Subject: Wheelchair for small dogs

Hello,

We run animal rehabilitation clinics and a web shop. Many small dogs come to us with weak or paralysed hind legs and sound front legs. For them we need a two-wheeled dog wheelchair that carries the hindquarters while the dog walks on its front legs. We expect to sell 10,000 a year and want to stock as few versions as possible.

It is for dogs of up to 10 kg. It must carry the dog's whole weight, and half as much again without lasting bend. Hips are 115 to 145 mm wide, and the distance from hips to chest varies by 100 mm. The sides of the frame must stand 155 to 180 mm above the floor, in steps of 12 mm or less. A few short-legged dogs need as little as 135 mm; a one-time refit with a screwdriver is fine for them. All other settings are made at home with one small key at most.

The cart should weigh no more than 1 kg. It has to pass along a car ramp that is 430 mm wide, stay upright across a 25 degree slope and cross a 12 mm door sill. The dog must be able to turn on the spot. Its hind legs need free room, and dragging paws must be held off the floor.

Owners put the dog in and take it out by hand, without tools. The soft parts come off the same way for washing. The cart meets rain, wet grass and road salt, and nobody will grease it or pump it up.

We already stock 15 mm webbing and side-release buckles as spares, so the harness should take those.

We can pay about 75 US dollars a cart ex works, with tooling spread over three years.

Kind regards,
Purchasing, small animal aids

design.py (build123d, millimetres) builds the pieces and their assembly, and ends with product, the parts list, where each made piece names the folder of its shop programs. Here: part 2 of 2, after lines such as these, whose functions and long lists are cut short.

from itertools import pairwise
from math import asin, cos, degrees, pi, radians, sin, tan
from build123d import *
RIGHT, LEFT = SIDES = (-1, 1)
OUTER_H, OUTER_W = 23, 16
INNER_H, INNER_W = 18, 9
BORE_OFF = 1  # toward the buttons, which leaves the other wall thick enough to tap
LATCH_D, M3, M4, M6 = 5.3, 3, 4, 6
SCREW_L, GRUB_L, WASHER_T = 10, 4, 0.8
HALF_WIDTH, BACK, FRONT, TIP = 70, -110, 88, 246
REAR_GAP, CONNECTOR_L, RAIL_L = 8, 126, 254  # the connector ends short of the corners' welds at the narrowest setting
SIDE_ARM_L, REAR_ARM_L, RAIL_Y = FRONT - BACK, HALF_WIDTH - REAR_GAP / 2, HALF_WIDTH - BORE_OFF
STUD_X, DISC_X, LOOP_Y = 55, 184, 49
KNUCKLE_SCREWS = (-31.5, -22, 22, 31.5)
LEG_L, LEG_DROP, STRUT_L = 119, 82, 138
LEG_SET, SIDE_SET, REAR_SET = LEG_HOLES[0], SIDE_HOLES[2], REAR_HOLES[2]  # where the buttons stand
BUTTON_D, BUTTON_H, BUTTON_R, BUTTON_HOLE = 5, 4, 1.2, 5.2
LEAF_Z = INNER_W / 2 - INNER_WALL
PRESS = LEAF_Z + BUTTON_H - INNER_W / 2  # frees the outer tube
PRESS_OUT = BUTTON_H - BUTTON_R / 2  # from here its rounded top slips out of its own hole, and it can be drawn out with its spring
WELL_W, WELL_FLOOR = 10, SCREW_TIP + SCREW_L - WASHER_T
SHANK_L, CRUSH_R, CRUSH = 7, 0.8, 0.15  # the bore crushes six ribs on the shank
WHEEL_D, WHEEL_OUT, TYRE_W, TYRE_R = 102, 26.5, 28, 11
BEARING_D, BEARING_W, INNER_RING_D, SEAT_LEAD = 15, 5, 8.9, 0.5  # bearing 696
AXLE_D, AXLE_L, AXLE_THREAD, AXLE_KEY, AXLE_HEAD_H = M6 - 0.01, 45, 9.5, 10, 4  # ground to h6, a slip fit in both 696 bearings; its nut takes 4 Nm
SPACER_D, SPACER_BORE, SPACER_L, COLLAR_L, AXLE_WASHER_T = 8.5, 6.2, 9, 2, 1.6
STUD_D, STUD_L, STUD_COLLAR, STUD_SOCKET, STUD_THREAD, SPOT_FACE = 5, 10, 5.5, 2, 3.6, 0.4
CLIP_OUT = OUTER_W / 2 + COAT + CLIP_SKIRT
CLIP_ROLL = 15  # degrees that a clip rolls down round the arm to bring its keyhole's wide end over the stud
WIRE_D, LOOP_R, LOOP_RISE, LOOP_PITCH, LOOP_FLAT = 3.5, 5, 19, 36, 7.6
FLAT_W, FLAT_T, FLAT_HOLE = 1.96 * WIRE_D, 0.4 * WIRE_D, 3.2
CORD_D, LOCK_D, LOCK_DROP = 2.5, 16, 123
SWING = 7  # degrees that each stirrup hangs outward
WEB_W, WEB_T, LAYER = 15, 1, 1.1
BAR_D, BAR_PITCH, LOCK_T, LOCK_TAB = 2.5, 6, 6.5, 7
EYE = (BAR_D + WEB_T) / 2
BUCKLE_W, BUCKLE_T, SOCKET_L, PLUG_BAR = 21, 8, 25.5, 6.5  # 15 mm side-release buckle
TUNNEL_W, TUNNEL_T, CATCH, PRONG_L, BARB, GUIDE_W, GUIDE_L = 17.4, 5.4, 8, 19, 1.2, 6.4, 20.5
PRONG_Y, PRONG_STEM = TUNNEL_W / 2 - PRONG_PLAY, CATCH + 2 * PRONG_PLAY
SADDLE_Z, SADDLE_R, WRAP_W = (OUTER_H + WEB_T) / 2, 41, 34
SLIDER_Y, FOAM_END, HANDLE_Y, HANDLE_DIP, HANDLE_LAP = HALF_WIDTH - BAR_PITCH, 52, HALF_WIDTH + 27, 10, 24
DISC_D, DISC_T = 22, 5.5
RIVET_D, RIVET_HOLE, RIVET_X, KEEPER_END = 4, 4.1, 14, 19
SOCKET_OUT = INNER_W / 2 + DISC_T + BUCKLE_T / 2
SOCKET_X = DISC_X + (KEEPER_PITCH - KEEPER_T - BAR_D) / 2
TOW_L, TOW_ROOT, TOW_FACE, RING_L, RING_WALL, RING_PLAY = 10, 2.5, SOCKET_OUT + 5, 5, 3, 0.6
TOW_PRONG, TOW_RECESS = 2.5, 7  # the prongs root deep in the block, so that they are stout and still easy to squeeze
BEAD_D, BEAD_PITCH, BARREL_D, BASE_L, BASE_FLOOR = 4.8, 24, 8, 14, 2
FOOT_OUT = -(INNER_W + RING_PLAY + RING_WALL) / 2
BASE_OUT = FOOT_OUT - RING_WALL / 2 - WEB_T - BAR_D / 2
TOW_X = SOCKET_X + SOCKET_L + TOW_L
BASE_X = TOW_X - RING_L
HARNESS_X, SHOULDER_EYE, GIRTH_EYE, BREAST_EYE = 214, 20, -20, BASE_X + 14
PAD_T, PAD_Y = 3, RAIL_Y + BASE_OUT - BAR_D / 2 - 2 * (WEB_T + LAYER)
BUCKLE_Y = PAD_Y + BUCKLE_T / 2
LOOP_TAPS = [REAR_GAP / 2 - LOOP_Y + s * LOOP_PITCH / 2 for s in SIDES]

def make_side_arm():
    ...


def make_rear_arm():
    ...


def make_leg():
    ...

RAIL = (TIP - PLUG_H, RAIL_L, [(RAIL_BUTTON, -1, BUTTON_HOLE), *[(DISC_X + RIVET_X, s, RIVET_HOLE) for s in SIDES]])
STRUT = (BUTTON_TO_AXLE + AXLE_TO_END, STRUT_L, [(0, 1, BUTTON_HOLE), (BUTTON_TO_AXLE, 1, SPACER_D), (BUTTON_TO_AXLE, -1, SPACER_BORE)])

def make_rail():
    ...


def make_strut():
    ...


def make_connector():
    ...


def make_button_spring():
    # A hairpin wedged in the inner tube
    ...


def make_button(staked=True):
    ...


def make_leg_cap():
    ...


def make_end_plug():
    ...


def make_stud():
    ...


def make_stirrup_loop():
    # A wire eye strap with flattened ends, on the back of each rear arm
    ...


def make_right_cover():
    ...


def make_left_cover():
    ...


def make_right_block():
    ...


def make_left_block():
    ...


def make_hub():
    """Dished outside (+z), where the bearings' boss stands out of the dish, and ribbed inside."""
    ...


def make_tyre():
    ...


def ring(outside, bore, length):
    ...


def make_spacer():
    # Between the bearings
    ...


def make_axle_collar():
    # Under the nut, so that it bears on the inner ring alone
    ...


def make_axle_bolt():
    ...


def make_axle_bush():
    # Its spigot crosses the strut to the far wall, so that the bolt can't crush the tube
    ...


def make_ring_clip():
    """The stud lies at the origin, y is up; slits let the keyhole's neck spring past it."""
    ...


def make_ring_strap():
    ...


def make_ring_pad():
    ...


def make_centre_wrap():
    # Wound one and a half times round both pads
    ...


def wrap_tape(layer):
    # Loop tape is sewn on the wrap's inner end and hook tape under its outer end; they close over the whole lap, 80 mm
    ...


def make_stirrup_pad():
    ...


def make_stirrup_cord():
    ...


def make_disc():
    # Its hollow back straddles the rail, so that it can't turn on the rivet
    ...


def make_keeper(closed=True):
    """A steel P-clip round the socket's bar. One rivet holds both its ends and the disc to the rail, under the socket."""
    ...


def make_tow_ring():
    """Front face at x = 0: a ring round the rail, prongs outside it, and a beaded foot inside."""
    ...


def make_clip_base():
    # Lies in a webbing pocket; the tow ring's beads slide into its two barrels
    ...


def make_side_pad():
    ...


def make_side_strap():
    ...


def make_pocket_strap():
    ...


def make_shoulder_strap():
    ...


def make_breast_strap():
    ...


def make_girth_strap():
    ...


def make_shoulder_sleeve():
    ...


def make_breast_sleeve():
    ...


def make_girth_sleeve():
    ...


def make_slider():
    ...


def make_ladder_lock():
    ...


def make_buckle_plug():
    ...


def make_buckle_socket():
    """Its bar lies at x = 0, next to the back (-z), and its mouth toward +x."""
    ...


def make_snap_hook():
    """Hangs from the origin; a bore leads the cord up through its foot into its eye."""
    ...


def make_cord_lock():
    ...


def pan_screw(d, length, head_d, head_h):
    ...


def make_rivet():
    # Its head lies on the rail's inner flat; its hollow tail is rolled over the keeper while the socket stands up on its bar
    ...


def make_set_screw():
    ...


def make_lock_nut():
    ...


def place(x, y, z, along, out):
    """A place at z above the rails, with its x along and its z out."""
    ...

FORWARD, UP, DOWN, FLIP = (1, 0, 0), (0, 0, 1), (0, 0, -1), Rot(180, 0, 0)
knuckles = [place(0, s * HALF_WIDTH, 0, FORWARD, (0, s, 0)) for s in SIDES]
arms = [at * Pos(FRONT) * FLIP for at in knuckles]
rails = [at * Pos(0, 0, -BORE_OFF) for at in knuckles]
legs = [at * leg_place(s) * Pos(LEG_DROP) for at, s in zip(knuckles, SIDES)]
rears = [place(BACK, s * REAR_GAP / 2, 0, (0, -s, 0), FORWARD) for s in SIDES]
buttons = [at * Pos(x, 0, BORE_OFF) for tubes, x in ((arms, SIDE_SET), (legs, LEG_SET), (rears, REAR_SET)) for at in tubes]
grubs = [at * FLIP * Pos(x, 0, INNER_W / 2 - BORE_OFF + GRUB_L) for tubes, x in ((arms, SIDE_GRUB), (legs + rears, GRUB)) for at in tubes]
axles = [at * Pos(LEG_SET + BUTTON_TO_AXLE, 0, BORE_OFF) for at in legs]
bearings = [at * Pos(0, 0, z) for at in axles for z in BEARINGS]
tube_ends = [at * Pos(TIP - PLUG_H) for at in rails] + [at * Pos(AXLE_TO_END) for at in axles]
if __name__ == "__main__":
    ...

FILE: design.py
    studs = [place(x, s * HALF_WIDTH, 0, (-s, 0, 0), (0, s, 0)) for s in SIDES for x in (-STUD_X, STUD_X)]
    wells = [at * Pos(x, 0, WELL_FLOOR) for at in knuckles for x in KNUCKLE_SCREWS]
    rings = [place(0, 0, SADDLE_Z, (s, 0, 0), UP) for s in SIDES]
    sliders = [at * Pos(s * STUD_X, SLIDER_Y, EYE + LAYER) * Rot(0, 0, 90) for at in rings for s in SIDES]
    ladder_locks = [place(HARNESS_X, s * BUCKLE_Y, SHOULDER_EYE + BAR_PITCH, UP, (0, s, 0)) for s in SIDES]
    rail_sockets = [at * Pos(SOCKET_X, 0, SOCKET_OUT) * FLIP for at in rails]
    buckles = [place(x, s * BUCKLE_Y, z, along, (0, s, 0)) for x, z, along in ((BREAST_EYE, 0, FORWARD), (HARNESS_X, GIRTH_EYE, DOWN)) for s in SIDES]
    strap_sockets = [at * FLIP for at in buckles[:2]] + buckles[2:]
    wrap = place(0, 0, SADDLE_Z, (0, 1, 0), FORWARD)
    shoulder = place(HARNESS_X, 0, SHOULDER_EYE + BAR_PITCH, (0, 1, 0), FORWARD)
    breast = place(BREAST_EYE + SOCKET_L + PLUG_BAR, 0, 0, (0, -1, 0), UP)
    girth = place(HARNESS_X, 0, GIRTH_EYE - SOCKET_L - PLUG_BAR, (0, -1, 0), FORWARD)
    stirrups = [place(BACK - OUTER_W / 2 - LOOP_RISE, s * LOOP_Y, 0, (0, 1, 0), FORWARD) * Rot(0, 0, s * SWING) for s in SIDES]

    def copies(piece, places, then=Location()):
        return [at * then * piece for at in places]

    assembly = Compound(children=[
        place(BACK + BORE_OFF, 0, 0, (0, 1, 0), FORWARD) * make_connector(),  # Connector-1
        *copies(make_side_arm(), arms),  # Side arm
        *copies(make_rear_arm(), rears),  # Rear arm
        *copies(make_rail(), rails),  # Rail
        *copies(make_leg(), legs),  # Leg
        *copies(make_strut(), legs, Pos(LEG_SET, 0, BORE_OFF)),  # Strut
        *copies(make_button_spring(), buttons),  # Button spring
        *copies(make_button(), buttons, Pos(0, 0, LEAF_Z)),  # Button
        *copies(make_set_screw(), grubs),  # Set screw
        *copies(make_leg_cap(), legs, Pos(-LEG_L, 0, BORE_OFF) * Plane.YZ.location * FLIP),  # Leg cap
        *copies(make_end_plug(), tube_ends, Plane.YZ.location),  # End plug
        knuckles[0] * make_right_block(),  # Right block-1
        knuckles[1] * make_left_block(),  # Left block-1
        knuckles[0] * make_right_cover(),  # Right cover-1
        knuckles[1] * make_left_cover(),  # Left cover-1
        *copies(ring(9, 4.3, WASHER_T), wells),  # Washer
        *copies(pan_screw(M4, SCREW_L, 8, 3.1), wells, Pos(0, 0, WASHER_T)),  # Knuckle screw
        *copies(make_stud(), studs, Pos(0, 0, OUTER_W / 2 - SPOT_FACE)),  # Stud
        *copies(make_hub(), axles, Pos(0, 0, WHEEL_OUT)),  # Hub
        *copies(make_tyre(), axles, Pos(0, 0, WHEEL_OUT)),  # Tyre
        *copies(ring(INNER_RING_D, M6, BEARING_W), bearings),  # Bearing inner ring
        *copies(ring(BEARING_D, INNER_RING_D + 0.1, BEARING_W), bearings),  # Bearing outer ring
        *copies(make_spacer(), bearings[::2], Pos(0, 0, BEARING_W)),  # Spacer
        *copies(make_axle_collar(), bearings[1::2], Pos(0, 0, BEARING_W)),  # Axle collar
        *copies(make_axle_bush(), axles, Pos(0, 0, INNER_W / 2)),  # Axle bush
        *copies(ring(12, 6.4, AXLE_WASHER_T), axles, FLIP * Pos(0, 0, INNER_W / 2)),  # Axle washer
        *copies(make_axle_bolt(), axles, FLIP * Pos(0, 0, INNER_W / 2 + AXLE_WASHER_T)),  # Axle bolt
        *copies(make_lock_nut(), bearings[1::2], Pos(0, 0, BEARING_W + COLLAR_L)),  # Lock nut
        *copies(make_ring_clip(), studs, Pos(0, 0, CLIP_OUT)),  # Ring clip
        *copies(make_ring_strap(), rings),  # Ring strap
        *copies(make_ring_pad(), rings),  # Ring pad
        wrap * make_centre_wrap(),  # Centre wrap-1
        wrap * wrap_tape(0),  # Loop tape-1
        wrap * wrap_tape(1),  # Hook tape-1
        *copies(make_slider(), sliders),  # Slider
        *copies(make_ladder_lock(), ladder_locks),  # Ladder lock
        *copies(make_disc(), rails, Pos(DISC_X, 0, INNER_W / 2)),  # Disc
        *copies(make_keeper(), rails, Pos(DISC_X, 0, INNER_W / 2 + DISC_T)),  # Keeper
        *copies(make_rivet(), rails, Pos(DISC_X + RIVET_X, 0, -INNER_W / 2)),  # Rivet
        *copies(make_buckle_socket(), rail_sockets + strap_sockets),  # Buckle socket
        *copies(make_buckle_plug(), buckles, Pos(SOCKET_L)),  # Buckle plug
        *copies(make_tow_ring(), rails, Pos(TOW_X)),  # Tow ring
        *copies(make_clip_base(), rails, Pos(BASE_X)),  # Clip base
        *copies(pan_screw(2.2, 8, 4.2, 1.8), [at * Pos(BASE_X - BASE_L, s * BEAD_PITCH / 2, FOOT_OUT) for at in rails for s in SIDES], Rot(0, -90, 0)),  # Clip screw
        *copies(make_pocket_strap(), rails, Pos(BASE_X, 0, BASE_OUT) * Rot(90, 0, 0)),  # Pocket strap
        *copies(make_side_strap(), [place(HARNESS_X, s * (PAD_Y + WEB_T / 2), 0, UP, (-s, 0, 0)) for s in SIDES]),  # Side strap
        *copies(make_side_pad(), [place(HARNESS_X, s * (PAD_Y - PAD_T / 2), 0, FORWARD, (0, -1, 0)) for s in SIDES]),  # Side pad
        shoulder * make_shoulder_strap(),  # Shoulder strap-1
        breast * make_breast_strap(),  # Breast strap-1
        girth * make_girth_strap(),  # Girth strap-1
        shoulder * make_shoulder_sleeve(),  # Shoulder sleeve-1
        breast * make_breast_sleeve(),  # Breast sleeve-1
        girth * make_girth_sleeve(),  # Girth sleeve-1
        *copies(make_stirrup_loop(), [place(BACK - OUTER_W / 2, s * LOOP_Y, 0, (0, 1, 0), UP) for s in SIDES]),  # Stirrup loop
        *copies(pan_screw(M3, 5, 5.6, 2.4), [at * FLIP * Pos(x, 0, OUTER_W / 2 + FLAT_T) for at in rears for x in LOOP_TAPS]),  # Loop screw
        *copies(make_snap_hook(), stirrups, Rot(0, -90, 0)),  # Snap hook
        *copies(make_cord_lock(), stirrups, Pos(0, -LOCK_DROP) * Rot(90, 0, 90)),  # Cord lock
        *copies(make_stirrup_cord(), stirrups),  # Stirrup cord
        *copies(make_stirrup_pad(), stirrups),  # Stirrup pad
    ])

    def made(names, material, finish, **more):
        return {name: {"folder": name.lower().replace(" ", "_"), "material": material, "finish": finish, **more} for name in names}

    def fastener(name):
        return {"bought": name, "finish": "stainless steel"}

    def fitting(name):
        return {"bought": name, "material": "acetal (POM)", "finish": "black plastic"}

    def own(k, *names, each=1, skip=0):
        """The copies on side k (0 right, 1 left)."""
        return [f"{name}-{skip + k * each + n + 1}" for name in names for n in range(each)]

    def point(at, x=0, y=0, z=0):
        return (at * Pos(x, y, z)).position

    def way(at, x=0, y=0, z=0):
        return point(at, x, y, z) - at.position

    def put(names, at, x=0, y=0, z=0):
        return {"put": names, "path": [way(at, x, y, z)]}

    def threaded(names):
        return {"put": names, "in_place": "threaded"}

    def group(name, *steps):
        return {"group": name, "steps": list(steps)}

    def latch(n, tube):
        """The button is staked to its spring on the bench; then both are squeezed, and the tube slides over them until the button finds its hole."""
        return [{"put": [f"Button spring-{n}"]}, put([f"Button-{n}"], buttons[n - 1], z=10), put([tube], buttons[n - 1], x=80) | pressed(n, BUTTON_H + 0.1)]

    def pressed(n, depth=PRESS):
        return {"aside": {f"Button-{n}": way(buttons[n - 1], z=-depth)}}

    PRONGS = {f"{name} prong {n}": 6 for name in ("right", "left") for n in (1, 2)}
    HARNESS_OFF = 160
    STRAPS = ("Shoulder", "Breast", "Girth")
    bodies = {"connector": ["Connector-1"], "harness": [f"{name} {part}-1" for name in STRAPS for part in ("strap", "sleeve")]}
    joins, joints, stops, springs, limbs = [], [], [], [], []
    order, harness_order, last = [group("connector", *latch(5, "Connector-1")), *latch(6, "@connector")], [], []

    for k, name in enumerate(("right", "left")):
        n, s, side, axle = k + 1, SIDES[k], knuckles[k], axles[k]
        frame, rail, strut, wheel, stirrup = (f"{name} {body}" for body in ("frame", "rail", "strut", "wheel", "stirrup"))
        block, cover = f"{name.title()} block-1", f"{name.title()} cover-1"
        clips, side_studs, ring_sliders, inner_rings, outer_rings = (
            own(k, piece, each=2) for piece in ("Ring clip", "Stud", "Slider", "Bearing inner ring", "Bearing outer ring"))

        bodies[frame] = [block, cover, *clips, *side_studs, *ring_sliders, *own(k, "Washer", "Knuckle screw", each=4),
                         *own(k, "Loop screw", each=2), *own(k, "Side arm", "Rear arm", "Leg", "Leg cap", "Ring strap", "Ring pad", "Stirrup loop")]
        bodies[stirrup] = own(k, "Snap hook", "Cord lock", "Stirrup cord", "Stirrup pad")
        bodies[rail] = own(k, "Rail", "End plug", "Button spring", "Disc", "Keeper", "Rivet", "Buckle socket")
        bodies[strut] = [*own(k, "Strut", "Axle bolt", "Axle washer", "Axle bush", "Spacer", "Axle collar", "Lock nut"), *own(k, "End plug", "Button spring", skip=2), *inner_rings]
        bodies[wheel] = own(k, "Hub", "Tyre") + outer_rings
        bodies["harness"] += [*own(k, "Side pad", "Side strap", "Pocket strap", "Clip base", "Tow ring", "Buckle plug", "Ladder lock"), *own(k, "Clip screw", each=2),
                              *own(k, "Buckle socket", "Buckle plug", skip=2), *own(k, "Buckle socket", skip=4)]

        # Each telescope slides once its set screw is slack and its button pressed; it opens toward +, latches at each hole, and pulls right out.
        for m, slide, on, moves, inner, tube, shut, free, stop in (
                (n, "length", frame, rail, rail, "Side arm", FRONT - DISC_X + DISC_D / 2, FRONT - RAIL[0] + RAIL_L, [f"Disc-{n}", f"Side arm-{n}"]),
                (n + 2, "height", frame, strut, strut, "Leg", SHANK_L - LEG_L - LEG_SET + STRUT_L - STRUT[0], STRUT_L - STRUT[0] - LEG_SET, [f"Strut-{n}", f"Leg cap-{n}"]),
                (n + 4, "width", "connector", frame, "connector", "Rear arm", CONNECTOR_L / 2 - RAIL_Y - 1.3, (CONNECTOR_L - REAR_GAP) / 2, ["Connector-1", f"Side arm-{n}"])):
            at, grub, slide = buttons[m - 1], grubs[m - 1], f"{name} {slide}"
            button, set_screw = f"{slide} button", f"{slide} screw"
            bodies |= {button: [f"Button-{m}"], set_screw: [f"Set screw-{m}"]}
            joints += [
                {"name": slide, "type": "slide", "on": on, "moves": moves, "at": at.position, "axis": way(at, x=1 if moves == inner else -1),
                 "range": [shut, free], "comes_out": True, "holds_by": [f"Button-{m}", f"{tube}-{n}"],
                 "after": {set_screw: 90, button: PRESS} | ({} if moves == strut else PRONGS | {"unhitch": HARNESS_OFF})},
                {"name": button, "type": "slide", "on": inner, "moves": button, "at": point(at, z=LEAF_Z), "axis": way(at, z=-1), "range": [0, PRESS_OUT], "comes_out": True},
                {"name": set_screw, "type": "screw", "on": frame, "moves": set_screw, "at": grub.position, "axis": way(grub, z=1),
                 "pitch": 0.7, "range": [0, 2160], "comes_out": True}]
            stops += [{"joint": slide, "at": shut, "between": stop}]
            springs += [{"copy": f"Button spring-{m}", "from": [inner, point(at, BUTTON_D / 2, 0, -LEAF_Z)], "to": [button, point(at, z=LEAF_Z)]}]
        joints += [{"name": wheel, "type": "hinge", "on": strut, "moves": wheel, "at": point(axle, z=WHEEL_OUT), "axis": way(axle, z=s)},
                   {"name": stirrup, "type": "ball", "on": frame, "moves": stirrup, "at": stirrups[k].position, "axis": UP, "slack": True}]
        limbs += [{"name": f"{name} prong {m + 1}", "of": f"Tow ring-{n}", "at": point(rails[k], TOW_X - TOW_L + TOW_RECESS, y * PRONG_Y, SOCKET_OUT), "axis": way(side, z=y), "range": [0, 6.5],
                   "box": [[-TOW_L - PRONG_L - 1, 8 * y - 3, SOCKET_OUT - 3], [TOW_RECESS - TOW_L - 0.7, 8 * y + 3, SOCKET_OUT + 3]]} for m, y in enumerate(SIDES)]

        joins += [[f"Side arm-{n}", f"Rear arm-{n}", "weld"],  # TIG, all round the mitre
                  [f"Leg cap-{n}", f"Leg-{n}", "press"],
                  [f"End plug-{n}", f"Rail-{n}", "press"], [f"End plug-{n + 2}", f"Strut-{n}", "press"],
                  [f"Tyre-{n}", f"Hub-{n}", "overmould"], *[[race, f"Hub-{n}", "press"] for race in outer_rings],
                  *[[clip, stud, "snap"] for clip, stud in zip(clips, side_studs)],
                  *[[f"Ring strap-{n}", piece, "tie"] for piece in clips + ring_sliders],  # threaded round the bars and held by friction, with no knot
                  [f"Stirrup cord-{n}", f"Snap hook-{n}", "tie"], [f"Cord lock-{n}", f"Stirrup cord-{n}", "clamp"],
                  [f"Side strap-{n}", f"Side pad-{n}", "sew"], [f"Pocket strap-{n}", f"Side strap-{n}", "sew"],
                  # The fittings lie in loops that are sewn shut; no stitch passes through them
                  [f"Pocket strap-{n}", f"Clip base-{n}", "sew"], [f"Pocket strap-{n}", f"Buckle socket-{n + 2}", "sew"],
                  [f"Side strap-{n}", f"Ladder lock-{n}", "sew"], [f"Side strap-{n}", f"Buckle socket-{n + 4}", "sew"],
                  # The straps are threaded through ladder locks, with no knot
                  ["Shoulder strap-1", f"Ladder lock-{n}", "tie"],
                  ["Breast strap-1", f"Buckle plug-{n}", "tie"], [f"Buckle plug-{n}", f"Buckle socket-{n + 2}", "snap"],
                  ["Girth strap-1", f"Buckle plug-{n + 2}", "tie"], [f"Buckle plug-{n + 2}", f"Buckle socket-{n + 4}", "snap"]]

        order += [
            group(frame, {"put": [f"Rear arm-{n}"]}, put([f"Side arm-{n}"], side, x=20),
                  put(side_studs, side, z=10), put([f"Stirrup loop-{n}"], side, x=-10), put(own(k, "Loop screw", each=2), side, x=-25)),
            group(f"{name} socket", {"put": [f"Buckle socket-{n}"]}, put([f"Keeper-{n}"], side, z=40)),
            group(rail, *latch(n, f"Rail-{n}"), put([f"Disc-{n}"], side, z=10), put([f"@{name} socket"], side, z=15), put([f"Rivet-{n}"], side, z=-20),
                  put([f"End plug-{n}"], side, x=15), put(["@" + frame], side, x=-110) | pressed(n)),
            put(["@" + rail], side, z=75) | pressed(n + 4),
            group(wheel, {"put": [f"Hub-{n}"]}, put([f"Tyre-{n}"], axle, z=40), put([inner_rings[0], outer_rings[0]], axle, z=-15),
                  put([f"Spacer-{n}"], axle, z=25), put([inner_rings[1], outer_rings[1]], axle, z=20)),
            group(strut, *latch(n + 2, f"Strut-{n}"), put([f"End plug-{n + 2}"], axle, x=15),
                  put([f"Axle bush-{n}"], axle, z=15), put([f"Axle washer-{n}"], axle, z=-5), put([f"Axle bolt-{n}"], axle, z=-50),
                  put(["@" + wheel], axle, z=45), put([f"Axle collar-{n}"], axle, z=20), put([f"Lock nut-{n}"], axle, z=15),
                  put([f"Leg-{n}"], axle, x=-60) | pressed(n + 2), put([f"Leg cap-{n}"], axle, x=-15)),
            put([block], side, z=10), put(["@" + strut], side, z=15), put([cover], side, z=40),
            put(own(k, "Washer", each=4), side, z=25), put(own(k, "Knuckle screw", each=4), side, z=30),
            *[put([f"Set screw-{m}"], grubs[m - 1], z=8) for m in (n, n + 2, n + 4)]]
        last += [put(clips, side, z=20) | {"turn": {"at": point(studs[2 * k], 0, -1.5, -2), "axis": way(studs[2 * k], x=1), "angle": CLIP_ROLL}},
                 put(ring_sliders + [f"Ring pad-{n}"], rings[k], z=40), threaded([f"Ring strap-{n}"]),
                 {"put": [f"Snap hook-{n}"], "in_place": "opened"}, put(own(k, "Cord lock", "Stirrup pad"), side, x=-30), threaded([f"Stirrup cord-{n}"])]
        harness_order += [put([f"Side pad-{n}"], side, z=20), put([f"Ladder lock-{n}", f"Buckle socket-{n + 4}"], side, z=20), threaded([f"Side strap-{n}"]),
                          put([f"Clip base-{n}", f"Buckle socket-{n + 2}"], side, z=20), threaded([f"Pocket strap-{n}"]),
                          put([f"Tow ring-{n}"], side, x=60), put(own(k, "Clip screw", each=2), side, x=-15),
                          put([f"Buckle plug-{n}"], buckles[k], x=30), put([f"Buckle plug-{n + 2}"], buckles[k + 2], x=30)]

    tapes = ["Loop tape-1", "Hook tape-1"]
    bodies["right frame"] += ["Centre wrap-1", *tapes]
    joins += [[tape, "Centre wrap-1", "sew"] for tape in tapes]
    last += [{"put": names, "in_place": "wound"} for names in (["Centre wrap-1"], tapes)]  # the tapes are sewn on while the wrap lies flat, and wound with it
    joints += [{"name": "unhitch", "type": "slide", "on": "right rail", "moves": "harness", "at": point(rails[0], TOW_X), "axis": FORWARD,
                "range": [0, HARNESS_OFF], "comes_out": True, "after": PRONGS, "holds_by": ["Tow ring-1", "Buckle socket-1"]}]
    harness_order += [threaded([f"{name} {part}-1" for name in STRAPS]) for part in ("strap", "sleeve")]

    def both(**moves):
        return {f"{name} {joint.replace('_', ' ')}": value for name in ("right", "left") for joint, value in moves.items()}

    product = {
        "name": "Dog wheelchair",
        "yearly": 10000,
        "pieces": {
            **made(["Side arm", "Rear arm", "Leg"], "aluminium 6061-T6", "#9fdcb2 paint"),
            **made(["Rail", "Strut", "Connector", "Spacer", "Axle collar", "Axle bush"], "aluminium 6061-T6", "aluminium"),
            **made(["Button spring"], "stainless spring steel 301", "stainless steel", flexible=True),
            **made(["Button", "Keeper"], "stainless steel 304", "stainless steel", set=True),
            **made(["Stud", "Stirrup loop", "Axle bolt"], "stainless steel 304", "stainless steel"),
            **made(["Right block", "Left block", "Right cover", "Left cover"], "PA6-GF30", "black plastic"),
            **made(["Leg cap", "End plug"], "LDPE", "black plastic"),
            **made(["Hub"], "PA6", "black plastic"),
            **made(["Ring clip", "Disc", "Tow ring", "Clip base"], "acetal (POM)", "black plastic"),
            **made(["Tyre", "Ring pad", "Stirrup pad"], "foam", "black rubber"),  # skinned polyurethane tyres and foam rubber tubes
            **made(["Side pad", "Shoulder sleeve", "Breast sleeve", "Girth sleeve"], "foam", "black fabric"),  # neoprene faced with cloth
            **made(["Ring strap", "Centre wrap", "Side strap", "Pocket strap", "Shoulder strap", "Breast strap", "Stirrup cord"], "fabric", "black fabric"),  # nylon webbing, tape and braid
            **made(["Girth strap"], "fabric", "#d22630 fabric"),
            # Studs, set screws, knuckle screws and loop screws go in with a removable thread locker, which is not listed
            "Set screw": fastener("ISO4026 M4x4"),
            "Washer": fastener("ISO7089 M4"),
            "Knuckle screw": fastener("ISO7045 M4x10"),
            "Loop screw": fastener("ISO7045 M3x5"),
            "Clip screw": fastener("TAPPING 2.2x8"),
            "Rivet": fastener("semi-tubular rivet DIN 6791 4x16") | {"set": True},
            "Axle washer": fastener("ISO7089 M6"),
            "Lock nut": fastener("ISO7040 M6"),
            "Bearing inner ring": {"bought": "BEARING 696"},  # ordered with both seals, as 696-2RS
            "Bearing outer ring": {"bought": "BEARING 696", "finish": "blackened steel"},
            "Slider": fitting("three-bar slider for 15 mm webbing"),
            "Ladder lock": fitting("ladder lock for 15 mm webbing"),
            **{name: {"bought": "sew-on hook-and-loop tape, 30 mm", "material": "fabric", "finish": "black fabric"} for name in ("Loop tape", "Hook tape")},
            "Buckle socket": fitting("side-release buckle for 15 mm webbing, socket"),
            "Buckle plug": fitting("side-release buckle for 15 mm webbing, plug"),
            "Snap hook": fitting("snap hook with cord eye, 50 mm"),
            "Cord lock": fitting("sprung ball cord lock, 16 mm"),
        },
        "bodies": bodies, "joins": joins, "joints": joints, "springs": springs, "limbs": limbs,
        "stops": stops + [{"joint": "unhitch", "at": 0, "between": ["Tow ring-1", "Buckle socket-1"]}],
        "slings": [["Centre wrap-1", "right frame", "left frame"]],  # the whole saddle hangs between the frames
        "rolls": {"along": FORWARD, "wheels": [["right wheel", "Tyre-1"], ["left wheel", "Tyre-2"]]},
        "order": order + last + [group("harness", *harness_order), put(["@harness"], knuckles[0], x=70)],
        "show": [{"move": {"roll": 320}, "seconds": 2.5},
                 {"move": both(height_screw=90, length_screw=90), "seconds": 0.3},
                 {"move": both(height_button=PRESS, length_button=PRESS), "seconds": 0.4},
                 {"move": both(height=-42, length=-60), "seconds": 1.1},
                 {"move": both(height_button=0, length_button=0), "seconds": 0.3},
                 {"move": both(height_button=PRESS, length_button=PRESS), "seconds": 0.3},
                 {"move": both(height=0, length=0), "seconds": 1.1},
                 {"move": both(height_button=0, length_button=0, height_screw=0, length_screw=0), "seconds": 0.4}],
        "tolerances": {"Axle bolt": {"features": [{"at": [AXLE_D / 2, 0, -AXLE_L / 2], "size": "h6", "ra": 0.8}]}},
        "carries": [{"on": ["Ring pad-1", "Ring pad-2"], "newtons": 111}],
        "spec": {"loads": [{"on": f"Buckle socket-{n}", "newtons": 55, "way": FORWARD} for n in (1, 2)]},
        "stands": False,  # the dog holds the rails up by the harness
    }
